We hire out farm machinery, and growers keep asking for a battery multirotor that sprays cereals where a tractor would sink or crush the crop.
The units go out to a new pilot every week, so they will be landed hard, put away dirty and mended in our own yard.

1. Carry 10 litres and spray it from one to two metres above the crop in a strip at least 3 m wide. The tank should be empty in under 7 minutes.
2. Stay up for 9 minutes from a full-tank take-off.
3. Run on the packs that our chargers serve: six-cell lithium-polymer, 22.2 V, 16 Ah, 195 x 65 x 75 mm and 2.05 kg each. Packs must change in the field without tools.
4. If any one rotor stops with the tank full, it must still land under control.
5. Travel in a trailer 2.2 m square and 0.7 m high inside. Anything that doesn't fit must come off with simple hand tools.
6. Two people must be able to lift it: at most 18 kg with packs and an empty tank.
7. Take landings at three times its full weight on whatever it stands on.
8. The ends of the spray gear get brushed by crop and pushed by hands. A push of 30 N there, in any direction, must do no harm.
9. Our mechanic must be able to change a damaged motor without disturbing the wiring or the parts around it, and all motors must be alike.
10. It handles crop chemicals and is rinsed between hires. The liquid system must drain, must not drip once spraying stops, and must come through a wash with a garden hose.
11. We need 200 a year.

# The design

**What has to be lifted**

Ten litres is 10 kg, two packs are 4.1 kg, and everything else has to stay light. I enter 13.6 kg as the estimate for the craft ready to fly with an empty tank. With plates and arms in 7075 aluminium, the parts add up nearer to 15.5 kg, so I size the lift for 25.5 kg, or 250 N. Carbon would be lighter, but the 18 kg limit doesn't need it.

One pack won't do: full throttle can draw 420 A, and its fuse is 200 A. With a full tank, hover takes about 180 A, which would empty 16 Ah in 5.3 minutes. Two in parallel give 32 Ah, and 9 minutes use 27 Ah of that even if the tank stayed full.

**Sixteen rotors inside 2.2 m**

A stopped rotor must not tip the craft over. Eight large rotors would each carry 31 N in hover; sixteen carry 16 N, so each failure costs half as much. The price is more wiring and more motors, but they are all one small type.

Sixteen 15 inch propellers in one ring don't fit. Even tip to tip, 381 mm apart, they need a circle of 976 mm radius and measure 2.3 m across. Eight coaxial pairs would be compact, but every lower propeller would work wholly in the wake of the one above. I put eight upright motors at 600 mm radius and eight hanging ones at 855 mm, two to an arm. The discs then share only about a fifth of their area, their planes are 108 mm apart, and the craft is 1,961 mm wide over the propellers. Neighbouring upper propellers pass with 78 mm between their tips. Folding arms aren't needed, so there are no hinges to wear.

The motor gives 0.021 N m an ampere and is rated at 20 A, or 0.42 N m. I estimate 0.30 N m in hover for an upper rotor and 0.35 for a lower one, at 5,700 rpm. At 7,500 rpm thrust rises with the square of speed to about 27 N: 432 N in all, 1.7 times the weight. That takes 25 A, and about 29 A for a lower rotor, which works partly in a wake: just within the 30 A peak. Fresh packs could push the motors past this and the speed controllers don't limit current, so the flight controller is set to hold duty times pack voltage to 18.5 V.

**Arms that don't sing in hover**

Strength is easy. With 30 N at each motor, the moment where an arm leaves its root is 30 x (0.468 + 0.723) = 36 N m. A 30 x 1 tube has a section modulus of 639 mm³, so it sees 56 MPa, against a yield near 500. Vibration sets the diameter. Hover turns at 95 Hz and the blades pass at 190 Hz; I estimate the arm's second bending frequency at 122 Hz, between the two. A 25 x 1 tube has 0.57 of the stiffness and would fall to between 90 and 100 Hz, right in hover.

Each root is bonded between two half shells, bolted solid between two 2 mm hub plates 36 mm apart, with dowels into both. Supply and signal wires run inside the arm. At each motor two tapped half clamps carry the motor plate, and a cover with two more half clamps carries the speed controller on the far side. The plate has its own four screws from outside, so a motor comes away while the cover still grips the tube.

One craft takes 16 root halves, 32 tapped clamps and 16 covers, or 12,800 castings a year from three dies. That justifies die casting in A380, with draft and small pegs that place each clamp on the tube. The flat plates are laser-cut, which needs no tooling at 200 a year.

**Legs, and a tank that drains**

Three times full weight is 750 N, or 188 N a leg. Four separate legs would each put a moment of some 30 N m into a thin hub plate. I bend two legs and the bar between them from one 16 x 1.5 tube in 6061, so that the moments of the two legs balance through the bar. Between its two clamps the bar sees 188 N x 162 mm = 30 N m, or 134 MPa, a little over half of yield, with no help from the boom that ties the legs lower down. Rubber feet keep the skids off the ground.

The tank sits under the hub's centre, so the craft stays nearly balanced as it empties. Welded formed halves would put a seam in the liquid; rotation moulding in HDPE makes one closed shell, and its mould suits this volume. The lower half is a funnel, and only the outlet pierces it below the liquid. Four domes sit in oversize holes in the rails, so the plastic can grow with heat, and two straps hold it down. A stopcock under the outlet shuts it off or drains it.

**A boom that is also the pipe**

Three nozzles, 1,230 mm apart, cover a nominal 3.7 m. At 0.6 L/min each they empty the tank in 5.6 minutes, and a 2 L/min diaphragm pump feeds them. A hose along the boom would snag in crop, so the 14 x 1.5 aluminium boom carries the liquid itself, lined with epoxy. Diaphragm drip stops close when the pressure drops. The pump hangs behind the boom, far enough back for the middle drip stop to be screwed past it.

At 2,484 mm the boom is too wide for the trailer. Each outer length slides into a coupler through an O-ring, squeezed 25% when centred, and is held by one set screw. A brace from the tank rail takes vertical loads.

The closed drip stops would keep the boom full, and unscrewing one would break the sealant that sets its fan. So each coupler has a drain plug underneath, and a plug on top of the left one lets air in. The fittings are bored to the tubes' 11 mm, because a 6 mm bore would leave a step of 2.5 mm that holds liquid back. The tips sag by some 2 mm under their own weight, so each is lifted a little by hand while its half drains.

**Wiring, assembly and service**

The power board, with a 40 A fuse for each controller, lies between the hub plates in a drained nylon box, with the flight controller above it. The arms, all but their propellers, are built on the bench, laid into the hub and plugged in through a hatch. Lid and battery tray close it. The landing gear is clamped on next, then tank, boom, pump and hoses. Propellers and packs go on last. Packs are held by straps and connected by keyed plugs, so no tool is needed.

**Check against the brief**

- Spraying time: met, 5.6 minutes of the 7 allowed. Strip width: to be tested, because the end nozzles hang 250 mm outside the rotors' width and may drift. Height above the crop: not shown. A barometer can't follow the crop, so a downward range sensor must be added.
- Flight time: 9 minutes on paper with 16% of charge left; to be tested.
- Packs: met, two of the stated type, changed by hand.
- One rotor stopped: to be tested. The other fifteen must then average 17 N of their 27 N, or of less once the throttle limit drops, and those on the side that lost it more.
- Trailer: met, 1,961 mm wide of 2,200 and 594 mm high of 700 with the boom ends off, which takes hex keys and a spanner.
- Lifting: met at about 15.5 kg of 18, though 2 kg over my own estimate.
- Hard landing: to be tested. On paper the hoops pass when all four legs share the load; clamps and hub plates aren't proved and must be worked out. If one skid takes it all, its legs see 268 MPa, over the yield of 240, so the hoops need a stronger tube.
- 30 N at a boom tip: the worst tube section, at the boom clamp, sees 30 x 1.03 = 31 N m and 185 MPa, under the yield of 240. The joints are to be tested. The margin is thin: about 40 N fore and aft bends the boom. On an end nozzle, 30 N x 59 mm = 1.8 N m loads the drip stop's plastic thread to some 32 MPa, about its yield, so that body must be metal.
- Motor change: met. Four plate screws and a plug free a motor with its plate and propeller, which are then screwed to the new one. All sixteen are alike.
- Draining: missed in part. The tank's flat ledges and domes hold a little liquid, the pump keeps some because both its hoses rise from it, and the drip stops keep a little above their closed diaphragms when the boom is drained. One hirer's chemical could reach the next one's crop, so before release the tank's floor must slope to its outlet throughout, on rails that fit it and place it without domes, and the pump needs a drain at its low point. The model doesn't have these changes yet. A rinse with dyed water must show what still stays behind.
- Dripping and washing: to be tested. The hatch sheds spray but doesn't seal, and the receiver lies outside the box: one needs a gasket, the other a sealed case.
- Crop chemicals: not shown. The boom's fittings lack the tubes' lining, and the centre tee is bare aluminium; they must be lined too.
- Volume: the processes suit 200 a year.

Three more weak spots remain. Full throttle at 125 Hz touches the arm's resonance. On nearly empty packs it can draw 210 A from each, just over the 200 A fuse, so it is for seconds only. Either could bring the craft down just when a stopped rotor calls for full throttle. Before release the flight controller's limit must drop until measured current and arm vibration are safe; if fifteen rotors then can't land a full tank, the arms need a different tube. The middle nozzle clears the ground by just 58 mm, and stubble can reach it: it needs a guard, or longer legs, for which the trailer leaves 106 mm.

design.py (build123d, millimetres) builds the pieces and their assembly, and ends with product, the parts list, where each made piece names the folder of its shop programs. Its other words: bodies: what moves as one, the first standing still; joins: how the copies of a body hold; joints: a tree, each at 0 in the pose drawn; holds_by: the pair that keeps a setting, or hand, or load; stops: copies that meet at the end of a range; cables: drawn only; order: each copy with the way it comes from, and how far; show: about six seconds of the product at work; carries: the load of its use; yearly: how many are made in a year; spec: the ratings, loads, sizes and flows of such a product; drives: what moves each axis; tools: tool points with their payload; balances: it walks, flies, swims or balances. Part 1 of 3:

FILE: design.py
"""Sixteen-rotor crop sprayer: eight radial arms, a 10 litre tank and a braced wet boom."""

from functools import cache
from math import atan2, copysign, cos, degrees, hypot, radians, sqrt, tan

from build123d import *


# ---- General
PLATE = 2
M3_CLEAR, M4_CLEAR, M3_SINK = 3.4, 4.5, 6.72
G18, G18_PITCH, G18_DRILL = 9.73, 0.907, 8.8  # ISO 228 G1/8 pipe thread
G14, G14_PITCH, G14_DRILL = 13.16, 1.337, 11.8  # ISO 228 G1/4 pipe thread
LEAD_IN = 0.3
PAD = 3

# ---- Arms and hub
ARM_COUNT, ARM_FIRST, ARM_Z = 8, 22.5, 420
ARM_START, ARM_END, UPPER_R, LOWER_R = 75, 895, 600, 855
# With both motor seats the arm bends at 17 and 122 Hz: the second lies over the rotors' 74 to 100 Hz in hover, and under their blades' 148 to 200.
ARM_D, ARM_WALL = 30, 1
ROOT_R, ROOT_BOLT, ROOT_L, ROOT_WALL, ROOT_POST_D, ROOT_RIB, ROOT_GLUE = 108, 20, 48, 1.6, 8, 3.2, 0.1  # root clamps
ROOT_PEG_AT, DOWEL_D, DOWEL_H, DOWEL_HOLE = -12, 4.9, 1.8, 5
SLEEVE_D, SLEEVE_BORE, SLEEVE_L, SLEEVE_LIP = ARM_D - 2 * ARM_WALL - 0.3, 26, 16, 2
CLAMP_W, CLAMP_L, CLAMP_H, CLAMP_SPLIT, CLAMP_BOLT = 7.5, 44, 18, 0.3, 18.5
CLAMP_ARCH, CLAMP_POST, CLAMP_DRAFT, CLAMP_RELIEF = 17.2, 15, 1.5, 10
PEG_D, PEG_H, PEG_HOLE = 2.8, 0.8, 3  # a peg in each half clamp places and clocks it on the arm
WIRE_SLOT_L, WIRE_SLOT_W, WIRE_SLOT_AT = 20, 11, -60  # the leads' plug passes through
HUB_R, HUB_EAR_X, HUB_EAR_Y = 136, 106, 151
WINDOW_R, WINDOW_D, ARM_WINDOW_D, VENT_R, VENT_D = 110, 32, 26, 64, 32
HUB_FLOOR, HUB_TOP = ARM_Z - CLAMP_H, ARM_Z + CLAMP_H + PLATE

# ---- Motor seat
SEAT_CLAMP, SEAT_L, SEAT_WAIST, SEAT_BOSS_D, SEAT_HOLE = 33, 74, 24, 42, 10
PEG_R = (ROOT_R + ROOT_PEG_AT, *(r + s * SEAT_CLAMP for r in (UPPER_R, LOWER_R) for s in (-1, 1)))
ESC_L, ESC_W, ESC_H = 55, 25, 10  # with its capacitors
PHASE_PITCH, PHASE_SOCKET_L, PHASE_SOCKET_H = 6, 20, 8  # MR60 three-pole socket
BAY, COVER_T, COVER_W, COVER_FLARE = 26, 1.5, 7, 10  # from the arm's axis to the cover's floor; its floor, clamps and corners

# ---- Bought outrunner of the 4114 class; heights count from the underside of its base
BASE_D, BASE_H, BASE_PCD = 40, 4, 25  # four M3 on a circle of 25
BASE_WINDOW_R, BASE_WINDOW_W, BASE_WINDOW_ARC, LEAD_NOTCH, LEAD_NOTCH_AT = 13.5, 7, 26, 8, 10
BASE_WINDOWS = (0, 180, 270)
STEP_D, NECK_D, NECK_BORE, BEARING_W, RUNNING = 16, 13, 7.5, 4, 0.05
STATOR_D, STATOR_Z, STATOR_H, TEETH, WINDING = 41, 7, 14, 12, 2
NECK_TOP = STATOR_Z + STATOR_H
RING_D, RING_BORE, RING_Z, MAGNETS, AIR_GAP = 46.6, 44.6, 5.5, 14, 0.3
BELL_WEB, BELL_TOP, BELL_BEVEL = 24, 26.5, 1.5
BELL_HUB_D, BOSS_D, BOSS_TOP = 8, 18, 31.5
BELL_WINDOWS, BELL_WINDOW_R, BELL_WINDOW_D = 6, 15, 9
SHAFT_D, SHAFT_FOOT, SHAFT_TOP, CLIP_D, CLIP_T = 4, -2.5, 35.5, 7, 1

# ---- Bought carbon propeller, 15 x 5.5 inch; its seat is a 4 mm pilot and two M3, 12 apart
PROP_HUB_D, PROP_HUB_H, PROP_BOLT, PROP_PILOT, PROP_EDGE, PROP_CAP_D = 24, 4.5, 6, 4.02, 0.3, 22
AEROFOIL = [(0.02, 0.42), (0.1, 0.8), (0.3, 1), (0.55, 0.8), (0.8, 0.42), (1, 0)]  # shares of the chord and of the thickness
BLADE = [  # radius, chord as seen from above, pitch angle, thickness, camber
    (8.5, 14, 0, 3.6, 0), (18, 16, 6, 3.5, 0.1), (30, 22, 16, 3.2, 0.4), (45, 30, 20, 2.9, 0.9), (62, 35, 19, 2.6, 1.3),
    (80, 36, 15.5, 2.4, 1.5), (100, 34, 12.5, 2.1, 1.5), (120, 31, 10.5, 1.9, 1.3), (140, 27, 9, 1.7, 1.1),
    (157, 22, 8, 1.4, 0.9), (171, 17, 7.5, 1.2, 0.6), (182, 12, 7, 1, 0.4), (190.5, 6, 6.5, 0.7, 0.1)]
BLADE_ANGLES = [5, 30, -20, 20, 25, 35, 10, -60, 80, 30, 85, 40, -45, 30, 40, 80]  # upper rotors, then lower

# ---- Electronics and batteries
BOARD_R, BOARD_T, BOARD_POST, DECK_POST, POST_D, POST_X, POST_Y = 69, 2.6, 4, 12, 6, 18, 38
INLET_X, INLET_Y, INLET_HOLE = 30, 9, 7.2
BRANCH_R, BRANCH_Y, BRANCH_PITCH, BRANCH_HOLE = 52, 7, 5, 1.8
XT_L, XT_W, XT_FOOT, XT_NOSE, XT_WALL, XT_PLUG = 10.2, 5.2, 4.4, 6.5, 0.7, 10  # XT30 socket and plug
PUMP_SOCKET, LOGIC_SOCKET, SPARE_SOCKET = (0, -60), (0, 61), (0, 52)
BOX_R, BOX_WALL, BOX_NOTCH_W, BOX_NOTCH_H, WEEP_D = 72.5, 1, 14, 17, 2.5
LID_R, LID_CROWN, LID_NOTCH_X, LID_NOTCH_W = 76, 3, 62, 18
BOARD_Z = HUB_FLOOR + BOARD_POST
DECK_Z = BOARD_Z + BOARD_T + DECK_POST
PILOT_W, PILOT_L, PILOT_H = 39, 54, 15  # flight controller
PILOT_Z = DECK_Z + PLATE + PAD
HATCH_R, LEAD_WAY_X, LEAD_WAY_D, TRIM_LIP, TRIM_WALL = BOARD_R + 2, 73, 26, 2.5, 1.2
STANDOFF_L, STANDOFF_AT, KEY_HOLE = 6, 60, 7
TRAY_Z = HUB_TOP + STANDOFF_L
PACK_W, PACK_H, PACK_X, PACK_EDGE = 65, 75, 33.5, 5
PACK_L = 195  # 180 of cells and 15 for the protection board
PACK_Z = TRAY_Z + PLATE + PAD
TRAY_W = 2 * PACK_X + PACK_W
LIP_Y, LIP_W, LIP_H = PACK_L / 2 + PAD, 30, 16  # the tray's padded end stops
TRAY_L = 2 * (LIP_Y - PLATE)
BALANCE_W, BALANCE_H, BALANCE_AT = 8, 20, (-8, 38)  # a pack's balance socket
PLUG_X, PLUG_Y, PLUG_W, PLUG_L, PLUG_H, PLUG_PIN, PLUG_PITCH, SOCKET_H = -8, -25, 16, 30, 20, 8, 14, 14
PLUG_CUP, PIN_L, SOCKET_D, SOCKET_PLAY = 6, 9, (10, 11), 0.2
STRAP_Y, STRAP_W, STRAP_T = 76, 20, 1.5
STRAP_SLOT_L, STRAP_SLOT_W, STRAP_BAR = 22, 3, 4
TIE_W, TIE_T, PUMP_LEAD_D, AERIAL_LEAD_D, LEAD_PLAY = 3.6, 1, 4, 3, 0.2
MAST_Y, MAST_D, MAST_L, MAST_THREAD, PLATTER_D, AERIAL_D, AERIAL_H = 134, 8, 140, 10, 44, 54, 12
LAMP_W, LAMP_T, LAMP_H, LAMP_Y = 42, 14, 32, -138
RECEIVER_W, RECEIVER_L, RECEIVER_H, RECEIVER_Y = 40, 20, 12, 139

# ---- Landing gear
TRACK, SKID_Z, SKID_D, SKID_WALL, SKID_L = 504, 18, 25, 1.5, 420
FOOT_D, FOOT_L, FOOT_LIP, FOOT_GRIP = 2 * SKID_Z, 55, 4, 24
LEG_D, LEG_WALL, LEG_SPLAY, LEG_BEND_R, LEG_IN_SKID, LEG_SOCKET = 16, 1.5, 12, 40, 7, 16.5
CRUSH_D, CRUSH_BORE, CRUSH_HOLE = 6, 4.2, 6.2  # sleeves take the bolts' pull through the skids
HOOP_Y, HOOP_CLAMP_X = 130, 90
HALF_L, HALF_W, HALF_SPLIT, HALF_BOLT, LEG_HALF_H, LOW_HALF_H = 34, 12, 0.5, 12, 16, 10
HOOP_Z = HUB_FLOOR - PLATE - LEG_HALF_H - HALF_SPLIT
RAIL_L, RAIL_WEB, RAIL_BOLT, RAIL_SHELF, TANK_SHELF, TANK_SHELF_L = 2 * HOOP_Y + HALF_L, 26, 18, 22, 53, 54
RAIL_OFF = HALF_SPLIT + LOW_HALF_H  # from a leg's axis to the rail that is clamped on it
TANK_RAIL_T, BOOM_RAIL_T, TANK_HOLE = 3, 2, 15  # the wide holes let the tank grow with heat

# ---- Tank
TANK_W, TANK_TOP, LEDGE_Z, APEX_Z = 324, 358, 282, 212
TANK_L, TANK_WALL = 356, 3  # 10 litres and half a litre of air
TANK_CORNER, TANK_EDGE, LEDGE_EDGE = 30, 14, 9
FUNNEL_W, FUNNEL_L, APEX_W, FUNNEL_CORNER = 264, 306, 56, 30
SNOUT_ROOT, SNOUT_W, SNOUT_L, SNOUT_CORNER = 140, 86, 72, 16
FILLER_Y, FILLER_D, FILLER_PITCH, FILLER_TOP, FILLER_FLANGE_D, FILLER_FLANGE = -206, 50, 3, 380, 58, 3
FILLER_BORE, FILLER_SEAT, FILLER_HOLE, FILLER_THREAD, FILLER_RELIEF_D, SPIN_PLAY = 38, 42, 48, 14.5, 46, 0.1
BEAD_Y, BEAD_R, BEAD_DEPTH = 55, 50, 5  # stiffen the roof and take the straps
KNOB_X, KNOB_Y, KNOB_R, KNOB_H = 145, 120, 9, 3  # domes under the ledges, which sit in the rails
PANEL_W, PANEL_Z, PANEL_DEPTH, PANEL_CORNER = 40, 319, 2, 6  # sunk in the snout's face
SCOOP_Z, SCOOP_R, SCOOP_DEPTH = 334, 22, 4  # a finger hollow in each flank of the snout
OUTLET_D, OUTLET_FLANGE_D, OUTLET_FLANGE, OUTLET_L, OUTLET_BOSS_D = 12, 28, 4, 16, 20
OUTLET_BORE, OUTLET_THREAD = 8, 8
COCK_D, COCK_DROP, COCK_PLUG_D, COCK_BORE, COCK_REACH, COCK_GRIP = 22, 15, 12, 7, 34, 20
LEVER_L, LEVER_W, LEVER_T, LEVER_STOP = 22, 8, 4, 3
STRAINER_LIP, GASKET_T, GASKET_SET, CAP_D, CAP_H, CAP_WALL = 1, 2, 1.7, 57, 22, 2.3

# ---- Boom
BOOM_Z, BOOM_D, BOOM_SOCKET, BOOM_CLAMP_X = 148, 14, 14.2, 196
BOOM_WALL = 1.5  # a push of 40 N at a tip bends it; the sockets bear more
FITTING_D, FITTING_FLAT, FITTING_FLAT_L, FITTING_BORE, SOCKET_CHAMFER = 24, 10.5, 16, BOOM_D - 2 * BOOM_WALL, 0.5  # no step holds liquid back
PORT_THREAD, PORT_DEPTH = 6, 11
COUPLER_X, COUPLER_L, COUPLER_SLIP, COUPLER_NOSE_D, COUPLER_NOSE_L = BOOM_CLAMP_X + HALF_W / 2, 100, 46, 19, 12
COUPLER_BOND, TEE_BOND = 38, 28
COUPLER_PORT, TEE_L, TEE_WAIST = COUPLER_BOND + FITTING_FLAT_L / 2, 2 * TEE_BOND + FITTING_FLAT_L, FITTING_FLAT_L + 8
SEAL_AT, SEAL_GROOVE_D, SEAL_GROOVE_W, SEAL_CORD, LOCK_AT = 76, 17, 2.7, 2, 91  # O-ring 14 x 2 in its static groove
ELBOW_X, ELBOW_L, ELBOW_BOND, ELBOW_PORT, ELBOW_NOSE_D, ELBOW_NOSE_L, ELBOW_CHAMFER = 1200, 42, 20, 30, 18, 8, 1.5
WING_X = COUPLER_X + COUPLER_L - COUPLER_SLIP
WING_LEAD, WING_LEAD_ANGLE = 2, 20  # a taper that leads the wing through the O-ring
WING_L = ELBOW_X + ELBOW_BOND - WING_X
SADDLE_X, SADDLE_W, SADDLE_L, SADDLE_PIN, SADDLE_LUG, SADDLE_TOP = 555, 20, 15, 25, 4, 32
SADDLE_LOW, SADDLE_BORE, SADDLE_SLIT, SADDLE_SCREW = 16, 14.05, 1.5, 11.5  # a screw under the boom pinches it
BRACE_D, BRACE_WALL, BRACE_FLAT, BRACE_FLAT_W, BRACE_EYE = 10, 1, 20, 15.1, 8
BRACE_VENT = 2  # lets air out in the coating oven
LUG, LUG_T, LUG_L, LUG_HOLE = 20, 3, 18, 13
STEM_L, VALVE_L = 20, 50
SUCTION_D, SUCTION_BORE, DELIVERY_D, DELIVERY_BORE, BARB_L = 12, 8, 8, 6, 16

# ---- Pump; lengths count along the boom
PUMP_Z, PUMP_HEAD, PUMP_JOINT, PUMP_END, PUMP_HEAD_W, PUMP_MOTOR_D = 108, -40, 8, 120, 52, 48
PUMP_Y, PUMP_PORT_Y, PUMP_BOSS, PUMP_CHAMBER = 62, 12, 3, -24  # behind the middle drip stop, which turns past it
PUMP_BOLT_X, PUMP_BOLT_Y, PUMP_FOOT, PUMP_CLAMP_X, PUMP_PLATE_W = (28, 88), 31, 3, (-68, 122), 42
PUMP_PLATE_Z = BOOM_Z - HALF_SPLIT - LOW_HALF_H - PLATE

ON_FLOOR = (Align.CENTER, Align.CENTER, Align.MIN)
HANGING = (Align.CENTER, Align.CENTER, Align.MAX)
FLIP = Rot(180, 0, 0)
BOTH = (-1, 1)


def leg_x(z):
    """Distance of a leg's centre line from the middle, at height z."""
    return TRACK / 2 - (z - SKID_Z) * tan(radians(LEG_SPLAY))


def rail_x(z):
    """The same for the inner face of its clamps, where a rail lies."""
    return leg_x(z) - RAIL_OFF / cos(radians(LEG_SPLAY))


TANK_RAIL_Z, BOOM_RAIL_Z = LEDGE_Z - TANK_RAIL_T, BOOM_Z + HALF_SPLIT + LOW_HALF_H
# On a web, x runs along the rail, y up the leg and z outward.
WEB = Rot(0, -LEG_SPLAY, 0) * Location(Plane.YZ) * Pos(0, RAIL_BOLT, 0)
TANK_WEB, BOOM_WEB = (Pos(rail_x(z), 0, z) * WEB for z in (TANK_RAIL_Z, BOOM_RAIL_Z))
BRACE_HEAD, BRACE_FOOT = (TANK_WEB * Pos(0, 0, LUG_HOLE)).position, Vector(SADDLE_X, 0, BOOM_Z + SADDLE_PIN)
BRACE_SPAN = (BRACE_FOOT - BRACE_HEAD).length
BRACE_SLOPE = degrees(atan2(BRACE_HEAD.Z - BRACE_FOOT.Z, BRACE_FOOT.X - BRACE_HEAD.X))
ARM_ANGLES = [ARM_FIRST + 360 / ARM_COUNT * k for k in range(ARM_COUNT)]
ROOT_BOLTS, ROOT_DOWELS = ([(Rot(0, 0, a) * Pos(ROOT_R + s * ROOT_BOLT, y)).position for a in ARM_ANGLES for s in BOTH for y in across]
                           for across in ((-CLAMP_BOLT, CLAMP_BOLT), (0,)))


def turned(outline):
    """A solid of revolution about Z, from (radius, height) corners."""
    with BuildPart() as part:
        with BuildSketch(Plane.XZ):
            Polygon(*outline, align=None)
        revolve(axis=Axis.Z)
    return part.part


def tube(d, bore, length):
    """A plain tube that stands on z = 0."""
    with BuildPart() as part:
        with BuildSketch():
            Circle(d / 2)
            Circle(bore / 2, mode=Mode.SUBTRACT)
        extrude(amount=length)
    return part.part


# ================================================================ Hub and arms

def hub_outline(ears):
    """The octagon that both hub plates share, with its clamp holes and windows. The ears carry the legs."""
    with BuildSketch() as outline:
        RegularPolygon(HUB_R, ARM_COUNT, major_radius=False)
        if ears:
            Rectangle(2 * HUB_EAR_X, 2 * HUB_EAR_Y)
        fillet(outline.vertices(), 8)
        with Locations(*ROOT_BOLTS):
            Circle(M3_CLEAR / 2, mode=Mode.SUBTRACT)
        with PolarLocations(WINDOW_R, ARM_COUNT):
            Circle(WINDOW_D / 2, mode=Mode.SUBTRACT)
        with PolarLocations(ROOT_R, ARM_COUNT, ARM_FIRST):
            Circle(ARM_WINDOW_D / 2, mode=Mode.SUBTRACT)
    return outline.sketch


def lower_hub_blank():
    with BuildSketch() as blank:
        add(hub_outline(ears=True))
        with PolarLocations(VENT_R, ARM_COUNT):
            Circle(VENT_D / 2, mode=Mode.SUBTRACT)
        RectangleRounded(4 * POST_X, POST_Y + 22, 16, mode=Mode.SUBTRACT)
        with GridLocations(2 * POST_X, 2 * POST_Y, 2, 2):
            Circle(M3_CLEAR / 2, mode=Mode.SUBTRACT)
        with GridLocations(2 * HOOP_CLAMP_X, 2 * HOOP_Y, 2, 2), GridLocations(0, 2 * HALF_BOLT, 1, 2):
            Circle(M4_CLEAR / 2, mode=Mode.SUBTRACT)
    return blank.sketch


def upper_hub_blank():
    with BuildSketch() as opening:  # unplugged from the arms, the power board lifts out through it with its battery leads
        RegularPolygon(HATCH_R, ARM_COUNT, major_radius=False)
        fillet(opening.vertices(), 6)
        SlotCenterToCenter(2 * LEAD_WAY_X, LEAD_WAY_D)
    with BuildSketch() as blank:
        add(hub_outline(ears=False))
        add(opening.sketch, mode=Mode.SUBTRACT)
        with GridLocations(2 * STANDOFF_AT, 2 * STANDOFF_AT, 2, 2):
            Circle(M3_CLEAR / 2, mode=Mode.SUBTRACT)
        with Locations((0, MAST_Y)):
            Circle(M4_CLEAR / 2, mode=Mode.SUBTRACT)
    return blank.sketch


def hub_plate(blank):
    """With holes for the root clamps' dowels."""
    with BuildPart() as plate:
        extrude(blank, amount=PLATE)
        with Locations(*ROOT_DOWELS):
            Cylinder(DOWEL_HOLE / 2, PLATE, align=ON_FLOOR, mode=Mode.SUBTRACT)
    return plate.part


def make_lower_hub_plate():
    return hub_plate(lower_hub_blank())


def make_upper_hub_plate():
    return hub_plate(upper_hub_blank())


def make_arm_tube():
    """Along X, with the hub's middle as its origin. The wires leave through a slot before each motor seat; the holes take the clamps' pegs, and none lies where the arm leaves its root."""
    with BuildPart() as arm:
        with BuildSketch(Plane.YZ.offset(ARM_START)):
            Circle(ARM_D / 2)
            Circle(ARM_D / 2 - ARM_WALL, mode=Mode.SUBTRACT)
        extrude(amount=ARM_END - ARM_START)
        for radius, side in ((UPPER_R, -1), (LOWER_R, 1)):
            with BuildSketch(), Locations((radius + WIRE_SLOT_AT, 0)):
                SlotOverall(WIRE_SLOT_L, WIRE_SLOT_W)
            extrude(amount=side * ARM_D, mode=Mode.SUBTRACT)
        with Locations(*((r, 0, 0) for r in PEG_R)):
            Hole(PEG_HOLE / 2)
    return arm.part


def make_root_sleeve():
    """Bonded into the arm: it keeps the mouth round, and its lip keeps the wires off the edge."""
    bore, body, lip = SLEEVE_BORE / 2, SLEEVE_D / 2, ARM_D / 2
    return turned([(bore + 0.8, -SLEEVE_LIP), (lip, -SLEEVE_LIP), (lip, 0), (body, 0), (body, SLEEVE_L - LEAD_IN),
                   (body - LEAD_IN, SLEEVE_L), (bore, SLEEVE_L), (bore, 0.8 - SLEEVE_LIP)])


def core_pin(low, high, side):
    """Half of a cored bolt hole between two heights, from its waist to one face."""
    half = (high - low) / 2
    waist, mouth = low + half, M3_CLEAR / 2 + half * tan(radians(CLAMP_DRAFT))
    return turned([(0, waist), (M3_CLEAR / 2, waist), (mouth, waist + side * half), (0, waist + side * half)])


def peg():
    """Stands in a clamp's seat and enters the arm's wall."""
    return turned([(0, ARM_D / 2 - PEG_H), (PEG_D / 2 - 0.05, ARM_D / 2 - PEG_H), (PEG_D / 2, ARM_D / 2 + PEG_H), (0, ARM_D / 2 + PEG_H)])


def make_root_clamp():
    """Die-cast half shell, bonded round the arm. The bolts draw the posts of a pair solid between the hub plates, and two dowels key each half into its plate."""
    bore, taper = ARM_D / 2 + ROOT_GLUE, CLAMP_H * tan(radians(CLAMP_DRAFT))
    with BuildPart() as clamp:
        with BuildSketch():
            Rectangle(ROOT_L, CLAMP_L)
        extrude(amount=CLAMP_H, taper=CLAMP_DRAFT)
        Cylinder(bore + ROOT_WALL, ROOT_L, rotation=(0, 90, 0), mode=Mode.INTERSECT)
        for side in BOTH:
            with BuildSketch(), Locations((side * ROOT_BOLT, 0)):
                Rectangle(ROOT_RIB, 2 * CLAMP_BOLT)
            extrude(amount=CLAMP_H, taper=CLAMP_DRAFT)
        with GridLocations(2 * ROOT_BOLT, 2 * CLAMP_BOLT, 2, 2):
            Cone(ROOT_POST_D / 2, ROOT_POST_D / 2 - taper, CLAMP_H, align=ON_FLOOR)
        with GridLocations(2 * ROOT_BOLT, 0, 2, 1):
            add(turned([(0, bore - 1), (DOWEL_D / 2 + 0.8, bore - 1), (DOWEL_D / 2 + 0.6, CLAMP_H), (DOWEL_D / 2, CLAMP_H), (DOWEL_D / 2 - 0.04, CLAMP_H + DOWEL_H - LEAD_IN),
                        (DOWEL_D / 2 - LEAD_IN, CLAMP_H + DOWEL_H), (0, CLAMP_H + DOWEL_H)]))
        Cylinder(bore, 2 * ROOT_L, rotation=(0, 90, 0), mode=Mode.SUBTRACT)
        with Locations((ROOT_PEG_AT, 0, 0)):
            add(peg())
        with GridLocations(2 * ROOT_BOLT, 2 * CLAMP_BOLT, 2, 2):
            for side in BOTH:
                add(core_pin(0, CLAMP_H, side), mode=Mode.SUBTRACT)
    return clamp.part


def clamp_relief(top):
    """The opening between a clamp's two posts, over its arch."""
    lean = (top - CLAMP_RELIEF) * tan(radians(2 * CLAMP_DRAFT))
    with BuildSketch() as relief:
        Polygon((lean - CLAMP_POST, CLAMP_RELIEF - 2), (CLAMP_POST - lean, CLAMP_RELIEF - 2), (CLAMP_POST, top), (-CLAMP_POST, top), align=None)
        Circle(CLAMP_ARCH, mode=Mode.SUBTRACT)
        fillet(relief.vertices().sort_by(Axis.Y)[:2], 1.2)
    return Plane.YZ * relief.sketch


def arm_clamp_casting():
    with BuildPart() as clamp:
        with BuildSketch(Plane.XY.offset(CLAMP_SPLIT)):
            RectangleRounded(CLAMP_W, CLAMP_L, 3)
        extrude(amount=CLAMP_H - CLAMP_SPLIT, taper=CLAMP_DRAFT)
        extrude(clamp_relief(CLAMP_H), amount=CLAMP_W, both=True, mode=Mode.SUBTRACT)
        Cylinder(ARM_D / 2, 2 * CLAMP_W, rotation=(0, 90, 0), mode=Mode.SUBTRACT)
        add(peg())
    return clamp.part


def make_arm_clamp():
    """Die-cast half clamp: an arch between two tapped posts. The motor plate is screwed on from one side, the controller's cover from the other."""
    with BuildPart() as clamp:
        add(arm_clamp_casting())
        with GridLocations(0, 2 * CLAMP_BOLT, 1, 2):
            Hole(3 / 2)
    return clamp.part


def make_motor_plate():
    """A waisted plate over two clamps."""
    with BuildPart() as plate:
        with BuildSketch() as outline:
            Rectangle(2 * SEAT_CLAMP, SEAT_WAIST)
            with GridLocations(2 * SEAT_CLAMP, 0, 2, 1):
                Rectangle(SEAT_L - 2 * SEAT_CLAMP, CLAMP_L + 1)
            Circle(SEAT_BOSS_D / 2)
            fillet(outline.vertices().filter_by(lambda v: abs(v.X) < SEAT_BOSS_D), 2.5)
            with GridLocations(2 * SEAT_CLAMP, 2 * CLAMP_BOLT, 2, 2):
                Circle(M3_CLEAR / 2, mode=Mode.SUBTRACT)
            Circle(SEAT_HOLE / 2, mode=Mode.SUBTRACT)
            with PolarLocations(BASE_PCD / 2, 4, 45):
                Circle(M3_CLEAR / 2, mode=Mode.SUBTRACT)
            with PolarLocations(BASE_WINDOW_R, 4):  # cooling air and drain
                Circle(BASE_WINDOW_W / 2, mode=Mode.SUBTRACT)
        extrude(amount=PLATE)
    return plate.part


COVER_TOP = BAY + COVER_T


def cover_block():
    """What one of the cover's clamps is cut from; it widens toward the floor."""
    with BuildPart() as block:
        with BuildSketch(Plane.XY.offset(CLAMP_SPLIT)):
            RectangleRounded(COVER_W, CLAMP_L, 3)
        extrude(amount=COVER_TOP - CLAMP_SPLIT, taper=-CLAMP_DRAFT)
    return block.part


def cover_window():
    """The leads pass through it, in sight and 3 clear of the arch."""
    with BuildPart() as window:
        extrude(clamp_relief(COVER_TOP), amount=COVER_W, both=True)
        add(cover_block(), mode=Mode.INTERSECT)
    return window.part


def make_controller_cover():
    """Die-cast: two half clamps and the floor between them, which carries the speed controller and spreads its heat. z points away from the arm."""
    waist, knee, end = ESC_W / 2, SEAT_CLAMP - COVER_W - COVER_FLARE, CLAMP_L / 2
    half = [(SEAT_CLAMP, end), (SEAT_CLAMP - COVER_W, end), (knee, waist), (-knee, waist), (COVER_W - SEAT_CLAMP, end), (-SEAT_CLAMP, end)]
    with BuildPart() as cover:
        with BuildSketch(Plane.XY.offset(COVER_TOP)):
            Polygon(*half, *((-x, -y) for x, y in half), align=None)
        extrude(amount=-COVER_T)
        with GridLocations(2 * SEAT_CLAMP, 0, 2, 1):
            add(cover_block())
            add(cover_window(), mode=Mode.SUBTRACT)
        Cylinder(ARM_D / 2, 2 * SEAT_L, rotation=(0, 90, 0), mode=Mode.SUBTRACT)
        with GridLocations(2 * SEAT_CLAMP, 0, 2, 1):
            add(peg())
        with GridLocations(2 * SEAT_CLAMP, 2 * CLAMP_BOLT, 2, 2):
            for side in BOTH:
                add(core_pin(CLAMP_SPLIT, COVER_TOP, side), mode=Mode.SUBTRACT)
    return cover.part


def make_grommet():
    """Oval rubber grommet, as it lies in the arm's slot; the arm's axis is X."""
    with BuildPart() as grommet:
        with BuildSketch(Plane.YZ):
            Circle(ARM_D / 2 + 1)
            Circle(ARM_D / 2 - ARM_WALL - 1, mode=Mode.SUBTRACT)
        extrude(amount=WIRE_SLOT_L, both=True)
        with BuildSketch():
            SlotOverall(WIRE_SLOT_L + 3, WIRE_SLOT_W + 3)
            SlotOverall(WIRE_SLOT_L - 2, WIRE_SLOT_W - 2, mode=Mode.SUBTRACT)
        extrude(amount=-ARM_D, mode=Mode.INTERSECT)
        add(Pos(-UPPER_R - WIRE_SLOT_AT, 0, 0) * make_arm_tube(), mode=Mode.SUBTRACT)
    return grommet.part


def edge_guard(d, arc):
    """Rubber channel on the edge of a round opening in a hub plate; z = 0 is the plate's underside."""
    r, lip, top = d / 2, d / 2 + TRIM_LIP, PLATE + TRIM_WALL
    with BuildPart() as guard:
        with BuildSketch(Plane.XZ):
            Polygon((r - TRIM_WALL, -TRIM_WALL), (lip, -TRIM_WALL), (lip, 0), (r, 0), (r, PLATE), (lip, PLATE), (lip, top), (r - TRIM_WALL, top), align=None)
        revolve(axis=Axis.Z, revolution_arc=arc)
    return guard.part


def make_window_grommet():
    return edge_guard(WINDOW_D, 360)


def make_edge_trim():
    return edge_guard(LEAD_WAY_D, 180)


def beside(tube_d, lead_d):
    """From a tube's axis to that of a lead which is tied to it."""
    return (tube_d + lead_d) / 2 + LEAD_PLAY


def make_cable_tie(tube_d, lead_d):
    """As it lies round a tube on Z and a lead toward +X."""
    apart = beside(tube_d, lead_d)
    c = (tube_d - lead_d) / 2 / apart
    s = sqrt(1 - c * c)
    with BuildPart() as tie:
        for grow, mode in ((TIE_T, Mode.ADD), (0, Mode.SUBTRACT)):
            big, small = tube_d / 2 + grow, lead_d / 2 + grow
            with BuildSketch():
                Circle(big)
                with Locations((apart, 0)):
                    Circle(small)
                Polygon((big * c, -big * s), (apart + small * c, -small * s), (apart + small * c, small * s), (big * c, big * s), align=None)
            extrude(amount=TIE_W / 2, both=True, mode=mode)
        with Locations((apart + lead_d / 2 + TIE_T / 2, 0, 0)):
            Box(4, 4, TIE_W + 2, align=(Align.MIN, Align.CENTER, Align.CENTER))
    return tie.part


def make_speed_controller():
    """Bought, with the motor's keyed socket in its side."""
    with BuildPart() as esc:
        Box(ESC_L, ESC_W, ESC_H, align=ON_FLOOR)
        fillet(esc.edges().filter_by(Axis.X), 1)
        with BuildSketch(Plane.XZ.offset(-ESC_W / 2)) as socket, Locations((0, ESC_H / 2)):
            Rectangle(PHASE_SOCKET_L, PHASE_SOCKET_H)
            chamfer(socket.vertices().group_by(Axis.X)[0], 2)
            with GridLocations(PHASE_PITCH, 0, 3, 1):
                Circle(3.5 / 2, mode=Mode.SUBTRACT)
        extrude(amount=-PHASE_PITCH)
    return esc.part


# ================================================================ Motor and propeller

def make_motor_base():
    rim, step, neck, seat, bore, c = BASE_D / 2, STEP_D / 2, NECK_D / 2, SHAFT_D / 2 + RUNNING / 2, NECK_BORE / 2, LEAD_IN
    with BuildPart() as base:
        add(turned([(seat, 0), (rim - c, 0), (rim, c), (rim, BASE_H - c), (rim - c, BASE_H), (step, BASE_H), (step, STATOR_Z), (neck, STATOR_Z), (neck, NECK_TOP),
                    (seat, NECK_TOP), (seat, NECK_TOP - BEARING_W), (bore, NECK_TOP - BEARING_W), (bore, BEARING_W), (seat, BEARING_W)]))
        with BuildSketch():
            for middle in BASE_WINDOWS:
                SlotArc(Edge.make_circle(BASE_WINDOW_R, start_angle=middle - BASE_WINDOW_ARC / 2, end_angle=middle + BASE_WINDOW_ARC / 2), BASE_WINDOW_W)
            with Locations((0, LEAD_NOTCH_AT + rim / 2)):  # the phase leads leave here
                SlotOverall(rim, LEAD_NOTCH, rotation=90)
            with PolarLocations(BASE_PCD / 2, 4, 45):
                Circle(3 / 2)
        extrude(amount=BASE_H, mode=Mode.SUBTRACT)
    return base.part


def make_motor_bell():
    """The same motor's turning part: bell, flux ring, fourteen magnets, shaft and clip, balanced as one. The shaft's top end centres the propeller."""
    rim, bore, shaft, hub, clip, c = RING_D / 2, RING_BORE / 2, SHAFT_D / 2, BELL_HUB_D / 2, CLIP_D / 2, LEAD_IN
    with BuildPart() as bell:
        with BuildSketch(Plane.XY.offset(STATOR_Z)):
            Circle(rim - 0.5)
            Circle(STATOR_D / 2 + AIR_GAP, mode=Mode.SUBTRACT)
            with PolarLocations(bore, MAGNETS):
                Rectangle(6, 2, mode=Mode.SUBTRACT)
        extrude(amount=STATOR_H)
        add(turned([(0, SHAFT_FOOT), (shaft, SHAFT_FOOT), (shaft, -CLIP_T), (clip, -CLIP_T), (clip, -RUNNING), (shaft, -RUNNING), (shaft, NECK_TOP + RUNNING),
                    (hub, NECK_TOP + RUNNING), (hub, BELL_WEB), (bore, BELL_WEB), (bore, RING_Z), (rim, RING_Z), (rim, BELL_TOP - BELL_BEVEL), (rim - BELL_BEVEL, BELL_TOP),
                    (BOSS_D / 2, BELL_TOP), (BOSS_D / 2, BOSS_TOP - c), (BOSS_D / 2 - c, BOSS_TOP), (shaft, BOSS_TOP), (shaft, SHAFT_TOP - c), (shaft - c, SHAFT_TOP), (0, SHAFT_TOP)]))
        with BuildSketch(Plane.XY.offset(BELL_WEB)):
            with PolarLocations(BELL_WINDOW_R, BELL_WINDOWS):
                Circle(BELL_WINDOW_D / 2)
            with PolarLocations(PROP_BOLT, 2):
                Circle(3 / 2)
        extrude(amount=BOSS_TOP - BELL_WEB, mode=Mode.SUBTRACT)
    return bell.part


def make_stator():
    """The same motor's stator: twelve teeth with a coil on each."""
    with BuildPart() as stator:
        with BuildSketch(Plane.XY.offset(STATOR_Z)):
            Circle(STATOR_D / 2)
            Circle(STATOR_D / 2 - 1.5, mode=Mode.SUBTRACT)
            with PolarLocations(STATOR_D / 2, TEETH, 180 / TEETH):
                Rectangle(5, 1.8, mode=Mode.SUBTRACT)
            with PolarLocations(14, TEETH):
                Rectangle(11, 3)
            Circle(9.5)
            Circle(NECK_D / 2, mode=Mode.SUBTRACT)
        extrude(amount=STATOR_H)
        with BuildSketch(Plane.XY.offset(STATOR_Z - WINDING)), PolarLocations(0, TEETH):
            Polygon((10.5, -2.4), (18.3, -4.2), (18.3, 4.2), (10.5, 2.4), align=None)
        extrude(amount=STATOR_H + 2 * WINDING)
    return stator.part


def blade_section(radius, chord, pitch, thick, camber, hand):
    """An aerofoil with a round nose and a thin tail. Hand 1 turns anticlockwise seen from above, and leads with +Y."""
    def on(s, full, side):
        y = chord * (0.5 - s)
        return Vector(radius, hand * y, y * tan(radians(pitch)) + 4 * camber * s * (1 - s) + side * (full * thick + s * (1 - full) * PROP_EDGE) / 2)

    stations = [*((s, full, 1) for s, full in reversed(AEROFOIL)), (0, 0, 0), *((s, full, -1) for s, full in AEROFOIL)]
    points = [on(*station) for station in stations]
    return Face(Wire([Edge.make_spline(points, parameters=[1 - side * sqrt(s) for s, _, side in stations]), Edge.make_line(points[-1], points[0])]))


def propeller(hand):
    """Two blades on a flat hub."""
    with BuildPart() as blade:
        loft([blade_section(*row, hand) for row in BLADE])
    with BuildPart() as prop:
        Cylinder(PROP_HUB_D / 2, PROP_HUB_H)
        with PolarLocations(0, 2):
            add(blade.part)
        Cylinder(PROP_PILOT / 2, PROP_HUB_H, mode=Mode.SUBTRACT)
        with PolarLocations(PROP_BOLT, 2):
            Cylinder(M3_CLEAR / 2, PROP_HUB_H, mode=Mode.SUBTRACT)
    return prop.part


def make_propeller_ccw():
    return propeller(1)


def make_propeller_cw():
    return propeller(-1)


def make_propeller_cap():
    with BuildPart() as cap:
        with BuildSketch():
            Circle(PROP_CAP_D / 2)
            with PolarLocations(PROP_BOLT, 2):
                Circle(M3_CLEAR / 2, mode=Mode.SUBTRACT)
        extrude(amount=PLATE)
    return cap.part


# ================================================================ Electronics and batteries

# A socket's x runs from minus to plus along the board's edge; the first eight feed the upper rotors.
BRANCHES = [Rot(0, 0, a) * Pos(BRANCH_R, side * BRANCH_Y) * Rot(0, 0, 90) for side in BOTH for a in ARM_ANGLES]


def make_power_board():
    with BuildPart() as board:
        with BuildSketch():
            RegularPolygon(BOARD_R, ARM_COUNT, major_radius=False)
            with GridLocations(2 * POST_X, 2 * POST_Y, 2, 2):
                Circle(3.2 / 2, mode=Mode.SUBTRACT)
            with GridLocations(2 * INLET_X, 2 * INLET_Y, 2, 2):
                Circle(INLET_HOLE / 2, mode=Mode.SUBTRACT)
            with Locations(*BRANCHES), GridLocations(BRANCH_PITCH, 0, 2, 1):
                Circle(BRANCH_HOLE / 2, mode=Mode.SUBTRACT)
        extrude(amount=BOARD_T)
    return board.part


def xt_outline(inset):
    """Two cut corners key it."""
    with BuildSketch() as outline:
        Rectangle(XT_L - 2 * inset, XT_W - 2 * inset)
        chamfer(outline.vertices().group_by(Axis.X)[0], 1.4 - inset / 2)
    return outline.sketch


def make_arm_socket():
    """Bought XT30 socket, soldered into the power board."""
    with BuildPart() as socket:
        extrude(xt_outline(0), amount=XT_FOOT)
        extrude(xt_outline(XT_WALL), amount=XT_FOOT + XT_NOSE)
        with GridLocations(BRANCH_PITCH, 0, 2, 1):
            Cylinder(BRANCH_HOLE / 2 - 0.1, BOARD_T + 0.6, align=HANGING)
    return socket.part


def make_arm_plug():
    """Bought XT30 plug on a speed controller's supply leads."""
    with BuildPart() as plug:
        extrude(xt_outline(0), amount=XT_PLUG)
        extrude(xt_outline(XT_WALL), amount=XT_NOSE, mode=Mode.SUBTRACT)
    return plug.part


def make_board_box():
    """Printed. It stands between the hub plates and keeps spray off power board and flight controller; each arm's mouth meets a hole in its wall."""
    height = 2 * CLAMP_H - LEAD_IN
    with BuildPart() as box:
        for inset, mode in ((0, Mode.ADD), (BOX_WALL, Mode.SUBTRACT)):
            with BuildSketch(Plane.XY.offset(inset)) as plan:
                RegularPolygon(BOX_R - inset, ARM_COUNT, major_radius=False)
                fillet(plan.vertices(), 6 - inset)
            extrude(amount=height, mode=mode)
        with GridLocations(2 * POST_X, 2 * POST_Y, 2, 2):
            Cylinder(POST_D / 2 + 0.75, BOARD_POST, align=ON_FLOOR)
            Hole(M3_CLEAR / 2)
        with PolarLocations(VENT_R + 8, 4, 45):
            Cylinder(WEEP_D / 2, 2 * BOX_WALL, mode=Mode.SUBTRACT)
        with Locations((0, 0, CLAMP_H)), PolarLocations(BOX_R, ARM_COUNT, ARM_FIRST):
            Cylinder(SLEEVE_BORE / 2, 4 * BOX_WALL, rotation=(0, 90, 0), mode=Mode.SUBTRACT)
        with Locations((0, 0, height)):  # for the small leads, and under the edge trims
            Box(BOX_NOTCH_W, 3 * BOX_R, BOX_NOTCH_H, align=HANGING, mode=Mode.SUBTRACT)
            Box(3 * BOX_R, LEAD_WAY_D + 8, TRIM_WALL, align=HANGING, mode=Mode.SUBTRACT)
    return box.part


def make_hatch_lid():
    """Printed. It shuts the upper hub plate's hatch, and the battery tray holds it down by its four sleeves."""
    with BuildPart() as lid:
        with BuildSketch() as plan:
            RegularPolygon(LID_R, ARM_COUNT, major_radius=False)
            fillet(plan.vertices(), 6)
            with PolarLocations(hypot(STANDOFF_AT, STANDOFF_AT) - POST_D / 2, 4, 45):
                SlotCenterToCenter(POST_D, POST_D + 4)
            with PolarLocations(LID_NOTCH_X + LID_NOTCH_W, 2):  # for the battery leads
                SlotOverall(2 * LID_NOTCH_W, LID_NOTCH_W, mode=Mode.SUBTRACT)
            with PolarLocations(LEAD_WAY_X - 0.5, 2):
                Rectangle(LEAD_WAY_D, LEAD_WAY_D + 8, align=(Align.MIN, Align.CENTER), mode=Mode.SUBTRACT)
        extrude(amount=BOX_WALL)
        with BuildSketch():  # ribs keep it flat
            for first, length in ((0, LID_NOTCH_X - 1), (45, hypot(STANDOFF_AT, STANDOFF_AT))):
                with PolarLocations(0, 4, first):
                    Rectangle(length, BOX_WALL, align=(Align.MIN, Align.CENTER))
        extrude(amount=LID_CROWN + BOX_WALL)
        for inset, mode in ((0, Mode.ADD), (BOX_WALL, Mode.SUBTRACT)):  # a crown over the flight controller
            with BuildSketch():
                RectangleRounded(PILOT_W + 10 - 2 * inset, PILOT_L + 10 - 2 * inset, 6 - inset)
            extrude(amount=LID_CROWN + BOX_WALL - inset, mode=mode)
        with GridLocations(2 * STANDOFF_AT, 2 * STANDOFF_AT, 2, 2):
            Cylinder(POST_D / 2 + 1.4, STANDOFF_L, align=ON_FLOOR)
            Hole(POST_D / 2 + 0.25)
    return lid.part


def make_pilot_deck():
    with BuildPart() as deck:
        with BuildSketch():
            RectangleRounded(2 * POST_X + 10, 2 * POST_Y + 10, 5)
            with GridLocations(2 * POST_X, 2 * POST_Y, 2, 2):
                Circle(M3_CLEAR / 2, mode=Mode.SUBTRACT)
        extrude(amount=PLATE)
    return deck.part


def make_pilot_pad():
    with BuildPart() as pad:
        with BuildSketch():
            RectangleRounded(PILOT_W - 2, PILOT_L - 2, 3)
        extrude(amount=PAD)
    return pad.part


def make_flight_controller():
    """Bought, with a keyed socket row in each side."""
    with BuildPart() as case:
        Box(PILOT_W, PILOT_L, PILOT_H, align=ON_FLOOR)
        fillet(case.edges().filter_by(Axis.Z), 3)
        chamfer(case.edges().group_by(Axis.Z)[-1], 1)
        with Locations((0, 0, PILOT_H / 2)):
            with GridLocations(PILOT_W, 0, 2, 1):
                Box(4, 30, 8, mode=Mode.SUBTRACT)
            with GridLocations(0, PILOT_L, 1, 2):
                Box(30, 4, 8, mode=Mode.SUBTRACT)
    return case.part


def make_receiver():
    with BuildPart() as case:
        Box(RECEIVER_W, RECEIVER_L, RECEIVER_H, align=ON_FLOOR)
        fillet(case.edges().filter_by(Axis.Z), 2)
        with Locations((0, -RECEIVER_L / 2, RECEIVER_H / 2)):
            Box(24, 4, 8, mode=Mode.SUBTRACT)
    return case.part


def make_status_lamp():
    with BuildPart() as lamp:
        Box(LAMP_W, LAMP_T, LAMP_H, align=ON_FLOOR)
        fillet(lamp.edges().filter_by(Axis.Y), 3)
        with BuildSketch(Plane.XZ.offset(LAMP_T / 2)), Locations((0, LAMP_H / 2)):
            Circle(12)
        extrude(amount=3, taper=40)
    return lamp.part


def make_aerial_mast():
    """M4 at both ends."""
    r, end = MAST_D / 2, MAST_L - MAST_THREAD
    return turned([(0, MAST_THREAD), (2, MAST_THREAD), (2, 0), (r, 0), (r, MAST_L), (2, MAST_L), (2, end), (0, end)])


def make_aerial_platter():
    with BuildPart() as platter:
        with BuildSketch():
            Circle(PLATTER_D / 2)
            Circle(M4_CLEAR / 2, mode=Mode.SUBTRACT)
        extrude(amount=PLATE)
    return platter.part


def make_satellite_aerial():
    with BuildPart() as puck:
        Cylinder(AERIAL_D / 2, AERIAL_H, align=ON_FLOOR)
        fillet(puck.edges().sort_by(Axis.Z)[-1], 7)
        Cylinder(5, 3, align=ON_FLOOR, mode=Mode.SUBTRACT)  # clears the platter's screw
    return puck.part


def tray_outline():
    with BuildSketch() as outline:
        RectangleRounded(TRAY_W, TRAY_L, 5)
        with GridLocations(2 * PACK_X, 60, 2, 3):
            RectangleRounded(32, 48, 8, mode=Mode.SUBTRACT)
    return outline.sketch


def tray_floor():
    """With a slotted ear at each side for each strap."""
    with BuildSketch() as floor:
        add(tray_outline())
        with GridLocations(TRAY_W, 2 * STRAP_Y, 2, 2):
            RectangleRounded(2 * (STRAP_SLOT_W + STRAP_BAR), STRAP_SLOT_L + 2 * STRAP_BAR, 3)
        with GridLocations(TRAY_W + STRAP_SLOT_W, 2 * STRAP_Y, 2, 2):
            RectangleRounded(STRAP_SLOT_W, STRAP_SLOT_L, 0.9, mode=Mode.SUBTRACT)
    return floor.sketch


def tray_lip():
    """An end stop, from the end of its bend upward."""
    with BuildSketch() as lip:
        Rectangle(LIP_W, LIP_H - 2 * PLATE, align=(Align.CENTER, Align.MIN))
        fillet(lip.vertices().group_by(Axis.Y)[-1], 3)
    return lip.sketch


def make_battery_tray():
    """A bent lip stops each end of each pack. Its screws lie flush, away from the soft cells."""
    with BuildPart() as lip:
        with BuildSketch(Plane.XZ.offset(-TRAY_L / 2)):
            Rectangle(LIP_W, PLATE, align=(Align.CENTER, Align.MIN))
        revolve(axis=Axis((0, TRAY_L / 2, 2 * PLATE), (1, 0, 0)), revolution_arc=90)
        extrude(Pos(0, LIP_Y, 2 * PLATE) * Rot(90, 0, 0) * tray_lip(), amount=-PLATE)
    with BuildPart() as tray:
        extrude(tray_floor(), amount=PLATE)
        with PolarLocations(0, 2), GridLocations(2 * PACK_X, 0, 2, 1):
            add(lip.part)
        with Locations((0, 0, PLATE)), GridLocations(2 * STANDOFF_AT, 2 * STANDOFF_AT, 2, 2):
            CounterSinkHole(M3_CLEAR / 2, M3_SINK / 2, counter_sink_angle=90)
    return tray.part


def make_lip_pad():
    with BuildPart() as pad:
        with BuildSketch():
            RectangleRounded(LIP_W, LIP_H - PLATE - PAD, 2, align=(Align.CENTER, Align.MIN))
        extrude(amount=PAD)
    return pad.part


def make_battery_pad():
    """The tray's screws come out through its holes."""
    with BuildPart() as pad:
        with BuildSketch():
            add(tray_outline())
            with GridLocations(2 * STANDOFF_AT, 2 * STANDOFF_AT, 2, 2):
                Circle(KEY_HOLE / 2, mode=Mode.SUBTRACT)
        extrude(amount=PAD)
    return pad.part


def make_battery():
    """Bought pack of six pouch cells and their protection. Its two sleeved sockets stand on top, and its balance socket in front."""
    with BuildPart() as pack:
        Box(PACK_W, PACK_L, PACK_H, align=ON_FLOOR)
        fillet(pack.edges(), PACK_EDGE)
        for pole, d in zip(BOTH, SOCKET_D):
            with Locations((PLUG_X, PLUG_Y + pole * PLUG_PITCH / 2, PACK_H)):
                add(tube(d, PLUG_PIN, SOCKET_H))
        with BuildSketch(Plane.XZ.offset(PACK_L / 2)), Locations(BALANCE_AT):
            RectangleRounded(BALANCE_W, BALANCE_H, 1)
            Rectangle(BALANCE_W - 3, BALANCE_H - 3, mode=Mode.SUBTRACT)
        extrude(amount=4)
    return pack.part


def make_battery_plug():
    """Each pin lies 5 deep in a bore that no finger enters. The bores differ, so that a plug held the wrong way round stops before its pins touch."""
    with BuildPart() as plug:
        with BuildSketch(Plane.XY.offset(-SOCKET_H)):
            RectangleRounded(PLUG_W, PLUG_L, 4)
            with GridLocations(0, PLUG_PITCH, 1, 2):
                Circle(PLUG_PIN / 2, mode=Mode.SUBTRACT)
        extrude(amount=SOCKET_H + PLUG_H)
        for pole, d in zip(BOTH, SOCKET_D):
            with Locations((0, pole * PLUG_PITCH / 2, 0)):
                Cylinder((d + SOCKET_PLAY) / 2, SOCKET_H, align=HANGING, mode=Mode.SUBTRACT)
        with Locations(*((0, 0, z) for z in (5, 9, 13))), GridLocations(PLUG_W, 0, 2, 1):  # finger grips
            Box(1.2, PLUG_L - 10, 2, mode=Mode.SUBTRACT)
    return plug.part


def make_plug_contact():
    """The plug's pin, with a solder cup for its lead; z = 0 is the floor of its bore."""
    r = PLUG_PIN / 2
    return turned([(0, -PIN_L), (r - 1, -PIN_L), (r, 1 - PIN_L), (r, 2 * PLUG_CUP), (r - 0.6, 2 * PLUG_CUP), (r - 0.6, PLUG_CUP), (0, PLUG_CUP)])


def make_battery_strap():
    """Hook-and-loop strap round both packs and through the tray's slots, as it lies."""
    height = PLATE + PAD + PACK_H
    with BuildPart() as strap:
        with BuildSketch(Plane.XZ) as loop:
            Rectangle(TRAY_W, height, align=(Align.CENTER, Align.MIN))
            fillet(loop.vertices().group_by(Axis.Y)[-1], PACK_EDGE)
            inside = loop.sketch_local
            offset(amount=STRAP_T)
            add(inside, mode=Mode.SUBTRACT)
        extrude(amount=STRAP_W / 2, both=True)
        with Locations((TRAY_W / 2 + STRAP_T, 0, height / 2 - 10)):  # the folded end at the buckle
            Box(4, STRAP_W + 4, 44, align=(Align.MIN, Align.CENTER, Align.CENTER))
    return strap.part


# ================================================================ Landing gear

def half_clamp(bore, height):
    """Half a clamp from flat bar, for a tube along X."""
    with BuildPart() as half:
        with Locations((0, 0, HALF_SPLIT)):
            Box(HALF_W, HALF_L, height, align=ON_FLOOR)
        Cylinder(bore / 2, HALF_W, rotation=(0, 90, 0), mode=Mode.SUBTRACT)
        with GridLocations(0, 2 * HALF_BOLT, 1, 2):
            Hole(M4_CLEAR / 2)
    return half.part


def make_leg_clamp():
    return half_clamp(LEG_D, LEG_HALF_H)


def make_rail_clamp():
    """A pair holds each end of a rail on its leg, which stays undrilled. One more closes each leg clamp."""
    return half_clamp(LEG_D, LOW_HALF_H)


def make_boom_clamp():
    return half_clamp(BOOM_D, LOW_HALF_H)


LEG_END_Z = SKID_Z - LEG_IN_SKID * cos(radians(LEG_SPLAY))


def make_leg_hoop():
    """Two splayed legs and the bar between them, in one bent tube."""
    corners = [(-leg_x(LEG_END_Z), LEG_END_Z), (-leg_x(HOOP_Z), HOOP_Z), (leg_x(HOOP_Z), HOOP_Z), (leg_x(LEG_END_Z), LEG_END_Z)]
    with BuildPart() as hoop:
        with BuildLine(Plane.XZ) as path:
            FilletPolyline(*corners, radius=LEG_BEND_R)
        with BuildSketch(Plane(path.line @ 0, z_dir=path.line % 0)):
            Circle(LEG_D / 2)
            Circle(LEG_D / 2 - LEG_WALL, mode=Mode.SUBTRACT)
        sweep(path=path.line)
        with Locations(*(Pos(s * TRACK / 2, 0, SKID_Z) * Rot(0, s * (90 - LEG_SPLAY), 0) for s in BOTH)):
            Cylinder(CRUSH_HOLE / 2, 2 * LEG_D, mode=Mode.SUBTRACT)
    return hoop.part

def make_skid():
    """Along X. The legs enter from +Z and are bolted across."""
    with BuildPart() as skid:
        with BuildSketch(Plane.YZ):
            Circle(SKID_D / 2)
            Circle(SKID_D / 2 - SKID_WALL, mode=Mode.SUBTRACT)
        extrude(amount=SKID_L / 2, both=True)
        with GridLocations(2 * HOOP_Y, 0, 2, 1):
            Cylinder(LEG_SOCKET / 2, SKID_D, align=ON_FLOOR, mode=Mode.SUBTRACT)
            Cylinder(CRUSH_HOLE / 2, 2 * SKID_D, rotation=(90, 0, 0), mode=Mode.SUBTRACT)
    return skid.part


def make_skid_foot():
    """Rubber sleeve, stretched over the skid's end, which lies at z = 0."""
    r, grip, mouth = FOOT_D / 2, FOOT_GRIP / 2, SKID_D / 2 - SKID_WALL
    with BuildPart() as foot:
        with BuildSketch(Plane.XZ) as section:
            Polygon((grip, FOOT_LIP - FOOT_L), (r, FOOT_LIP - FOOT_L), (r, FOOT_LIP), (mouth, FOOT_LIP), (mouth, 0), (grip, 0), align=None)
            fillet(section.vertices().group_by(Axis.X)[-1], 4)
        revolve(axis=Axis.Z)
    return foot.part


RAIL_BEND = 90 + LEG_SPLAY
CLAMP_HOLES = [side * HOOP_Y + s * HALF_BOLT for side in BOTH for s in BOTH]
LUG_BOLT = BRACE_WALL + LUG_HOLE


def rail_setback(thickness):
    """From the corner to the end of the bend, whose inner radius is one thickness."""
    return 2 * thickness * tan(radians(RAIL_BEND / 2))


def tank_shelf():
    """The level flange, from the end of the bend inward: an ear for each of the tank's domes, and a slot for each strap."""
    setback, corner = rail_setback(TANK_RAIL_T), rail_x(TANK_RAIL_Z)
    edge = corner - TANK_W / 2 - STRAP_T
    with BuildSketch() as shelf:
        with Locations((0, setback)):
            Rectangle(RAIL_L, edge - setback, align=(Align.CENTER, Align.MIN))
            with GridLocations(RAIL_L - TANK_SHELF_L, 0, 2, 1):
                Rectangle(TANK_SHELF_L, TANK_SHELF - setback, align=(Align.CENTER, Align.MIN))
        fillet(shelf.vertices().filter_by(lambda v: v.Y > setback + 1), 12)
        with Locations((0, corner - KNOB_X)), GridLocations(2 * KNOB_Y, 0, 2, 1):
            Circle(TANK_HOLE / 2, mode=Mode.SUBTRACT)
        with Locations((0, edge - STRAP_BAR - STRAP_SLOT_W / 2)), GridLocations(2 * BEAD_Y, 0, 2, 1):
            RectangleRounded(STRAP_SLOT_L, STRAP_SLOT_W, 0.9, mode=Mode.SUBTRACT)
    return shelf.sketch


def boom_shelf():
    setback = rail_setback(BOOM_RAIL_T)
    with BuildSketch() as shelf:
        with Locations((0, setback)):
            Rectangle(RAIL_L, RAIL_SHELF - setback, align=(Align.CENTER, Align.MIN))
        fillet(shelf.vertices().group_by(Axis.Y)[-1], 5)
        with Locations((0, rail_x(BOOM_RAIL_Z) - BOOM_CLAMP_X)), GridLocations(2 * HALF_BOLT, 0, 2, 1):
            Circle(M4_CLEAR / 2, mode=Mode.SUBTRACT)
    return shelf.sketch


def rail_web(thickness, holes):
    """The flange that lies on the legs' clamps, from the end of the bend upward."""
    setback = rail_setback(thickness)
    with BuildSketch() as web:
        with Locations((0, setback)):
            Rectangle(RAIL_L, RAIL_WEB - setback, align=(Align.CENTER, Align.MIN))
        fillet(web.vertices().group_by(Axis.Y)[-1], 5)
        with Locations(*((x, RAIL_BOLT) for x in holes)):
            Circle(M4_CLEAR / 2, mode=Mode.SUBTRACT)
    return web.sketch


def rail(thickness, shelf, web):
    """A bent angle along X; the origin is where the outer faces of shelf and web would meet."""
    setback = rail_setback(thickness)
    with BuildPart() as angle:
        extrude(shelf, amount=thickness)
        extrude(Rot(180 - RAIL_BEND, 0, 0) * web, amount=-thickness)
        with BuildSketch(Plane.XZ.offset(-setback)):
            Rectangle(RAIL_L, thickness, align=(Align.CENTER, Align.MIN))
        revolve(axis=Axis((0, setback, 2 * thickness), (-1, 0, 0)), revolution_arc=RAIL_BEND)
    return angle.part


def tank_rail_flanges():
    return TANK_RAIL_T, tank_shelf(), rail_web(TANK_RAIL_T, (LUG_BOLT, *CLAMP_HOLES))


def boom_rail_flanges():
    return BOOM_RAIL_T, boom_shelf(), rail_web(BOOM_RAIL_T, CLAMP_HOLES)


def make_tank_rail():
    return rail(*tank_rail_flanges())


def make_boom_rail():
    return rail(*boom_rail_flanges())


# ================================================================ Tank

@cache
def tank_body(inset):
    """The tank's outer form, or with an inset the room inside it."""
    w, l = TANK_W / 2, TANK_L / 2
    with BuildSketch() as plan:
        Polygon((-w, l), (-w, -l), (-SNOUT_ROOT / 2, -l), (-SNOUT_W / 2, -l - SNOUT_L), (SNOUT_W / 2, -l - SNOUT_L),
                (SNOUT_ROOT / 2, -l), (w, -l), (w, l), align=None)
        fillet(plan.vertices().filter_by(lambda v: abs(v.X) > SNOUT_ROOT), TANK_CORNER)
        fillet(plan.vertices().filter_by(lambda v: abs(v.X) < SNOUT_ROOT / 2 + 1), SNOUT_CORNER)
        if inset:
            offset(amount=-inset)
    with BuildPart() as box:
        extrude(Pos(0, 0, LEDGE_Z + inset) * plan.sketch, amount=TANK_TOP - LEDGE_Z - 2 * inset)
        fillet(box.edges().group_by(Axis.Z)[-1], TANK_EDGE - inset)
        fillet(box.edges().group_by(Axis.Z)[0], LEDGE_EDGE - inset)
    depth = LEDGE_Z - APEX_Z
    spread = [(top - APEX_W) / 2 / depth for top in (FUNNEL_W, FUNNEL_L)]
    with BuildPart() as funnel:
        for rise in (inset, depth + inset):
            with BuildSketch(Plane.XY.offset(APEX_Z + rise)):
                Rectangle(*(APEX_W + 2 * (rise * s - inset * hypot(1, s)) for s in spread))
        loft(ruled=True)
        fillet(funnel.edges().filter_by(lambda e: e.bounding_box().size.Z > 1), FUNNEL_CORNER - inset)
    with BuildPart() as body:
        add(box.part)
        add(funnel.part)
        with BuildSketch(Plane.YZ), Locations((0, TANK_TOP - BEAD_DEPTH + BEAD_R)), GridLocations(2 * BEAD_Y, 0, 2, 1):
            Circle(BEAD_R + inset)
        extrude(amount=TANK_W, both=True, mode=Mode.SUBTRACT)
        with Locations((0, 0, LEDGE_Z - KNOB_H + KNOB_R)), GridLocations(2 * KNOB_X, 2 * KNOB_Y, 2, 2):
            Sphere(KNOB_R - inset, arc_size2=0, align=None)
        with BuildSketch(Plane.XZ.offset(l + SNOUT_L - PANEL_DEPTH - inset)), Locations((0, PANEL_Z)):
            grow = inset * tan(radians(22.5))
            RectangleRounded(PANEL_W + 2 * (grow - PANEL_DEPTH), PANEL_W + 2 * (grow - PANEL_DEPTH), PANEL_CORNER + grow)
        extrude(amount=PANEL_DEPTH + 1, taper=-45, mode=Mode.SUBTRACT)
        flank = degrees(atan2((SNOUT_ROOT - SNOUT_W) / 2, SNOUT_L))
        for side in BOTH:
            with Locations(Pos(side * (SNOUT_ROOT + SNOUT_W) / 4, -l - SNOUT_L / 2, SCOOP_Z) * Rot(0, 0, -side * flank) * Pos(side * (SCOOP_R - SCOOP_DEPTH), 0, 0)):
                Sphere(SCOOP_R + inset, rotation=(0, 0, 90), mode=Mode.SUBTRACT)
    return body.part


def make_tank():
    """Rotation-moulded. It is strapped down by its ledges on the rails, and the funnel drains it. Nothing but the outlet pierces it below the liquid."""
    outside, room = tank_body(0), tank_body(TANK_WALL)
    with BuildPart() as tank:
        add(outside)
        add(room, mode=Mode.SUBTRACT)
        with Locations((0, FILLER_Y, TANK_TOP)):
            Cylinder(FILLER_HOLE / 2, 4 * TANK_WALL, mode=Mode.SUBTRACT)
        with Locations((0, 0, APEX_Z)):
            Cylinder(OUTLET_D / 2, 4 * TANK_WALL, mode=Mode.SUBTRACT)
    return tank.part


OUTLET_PILOT, OUTLET_DRILLED, BARB_RIDGE = OUTLET_D - SPIN_PLAY, OUTLET_THREAD + 4.5, 0.3
FILLER_PILOT, FILLER_H = FILLER_HOLE - SPIN_PLAY, FILLER_TOP - TANK_TOP
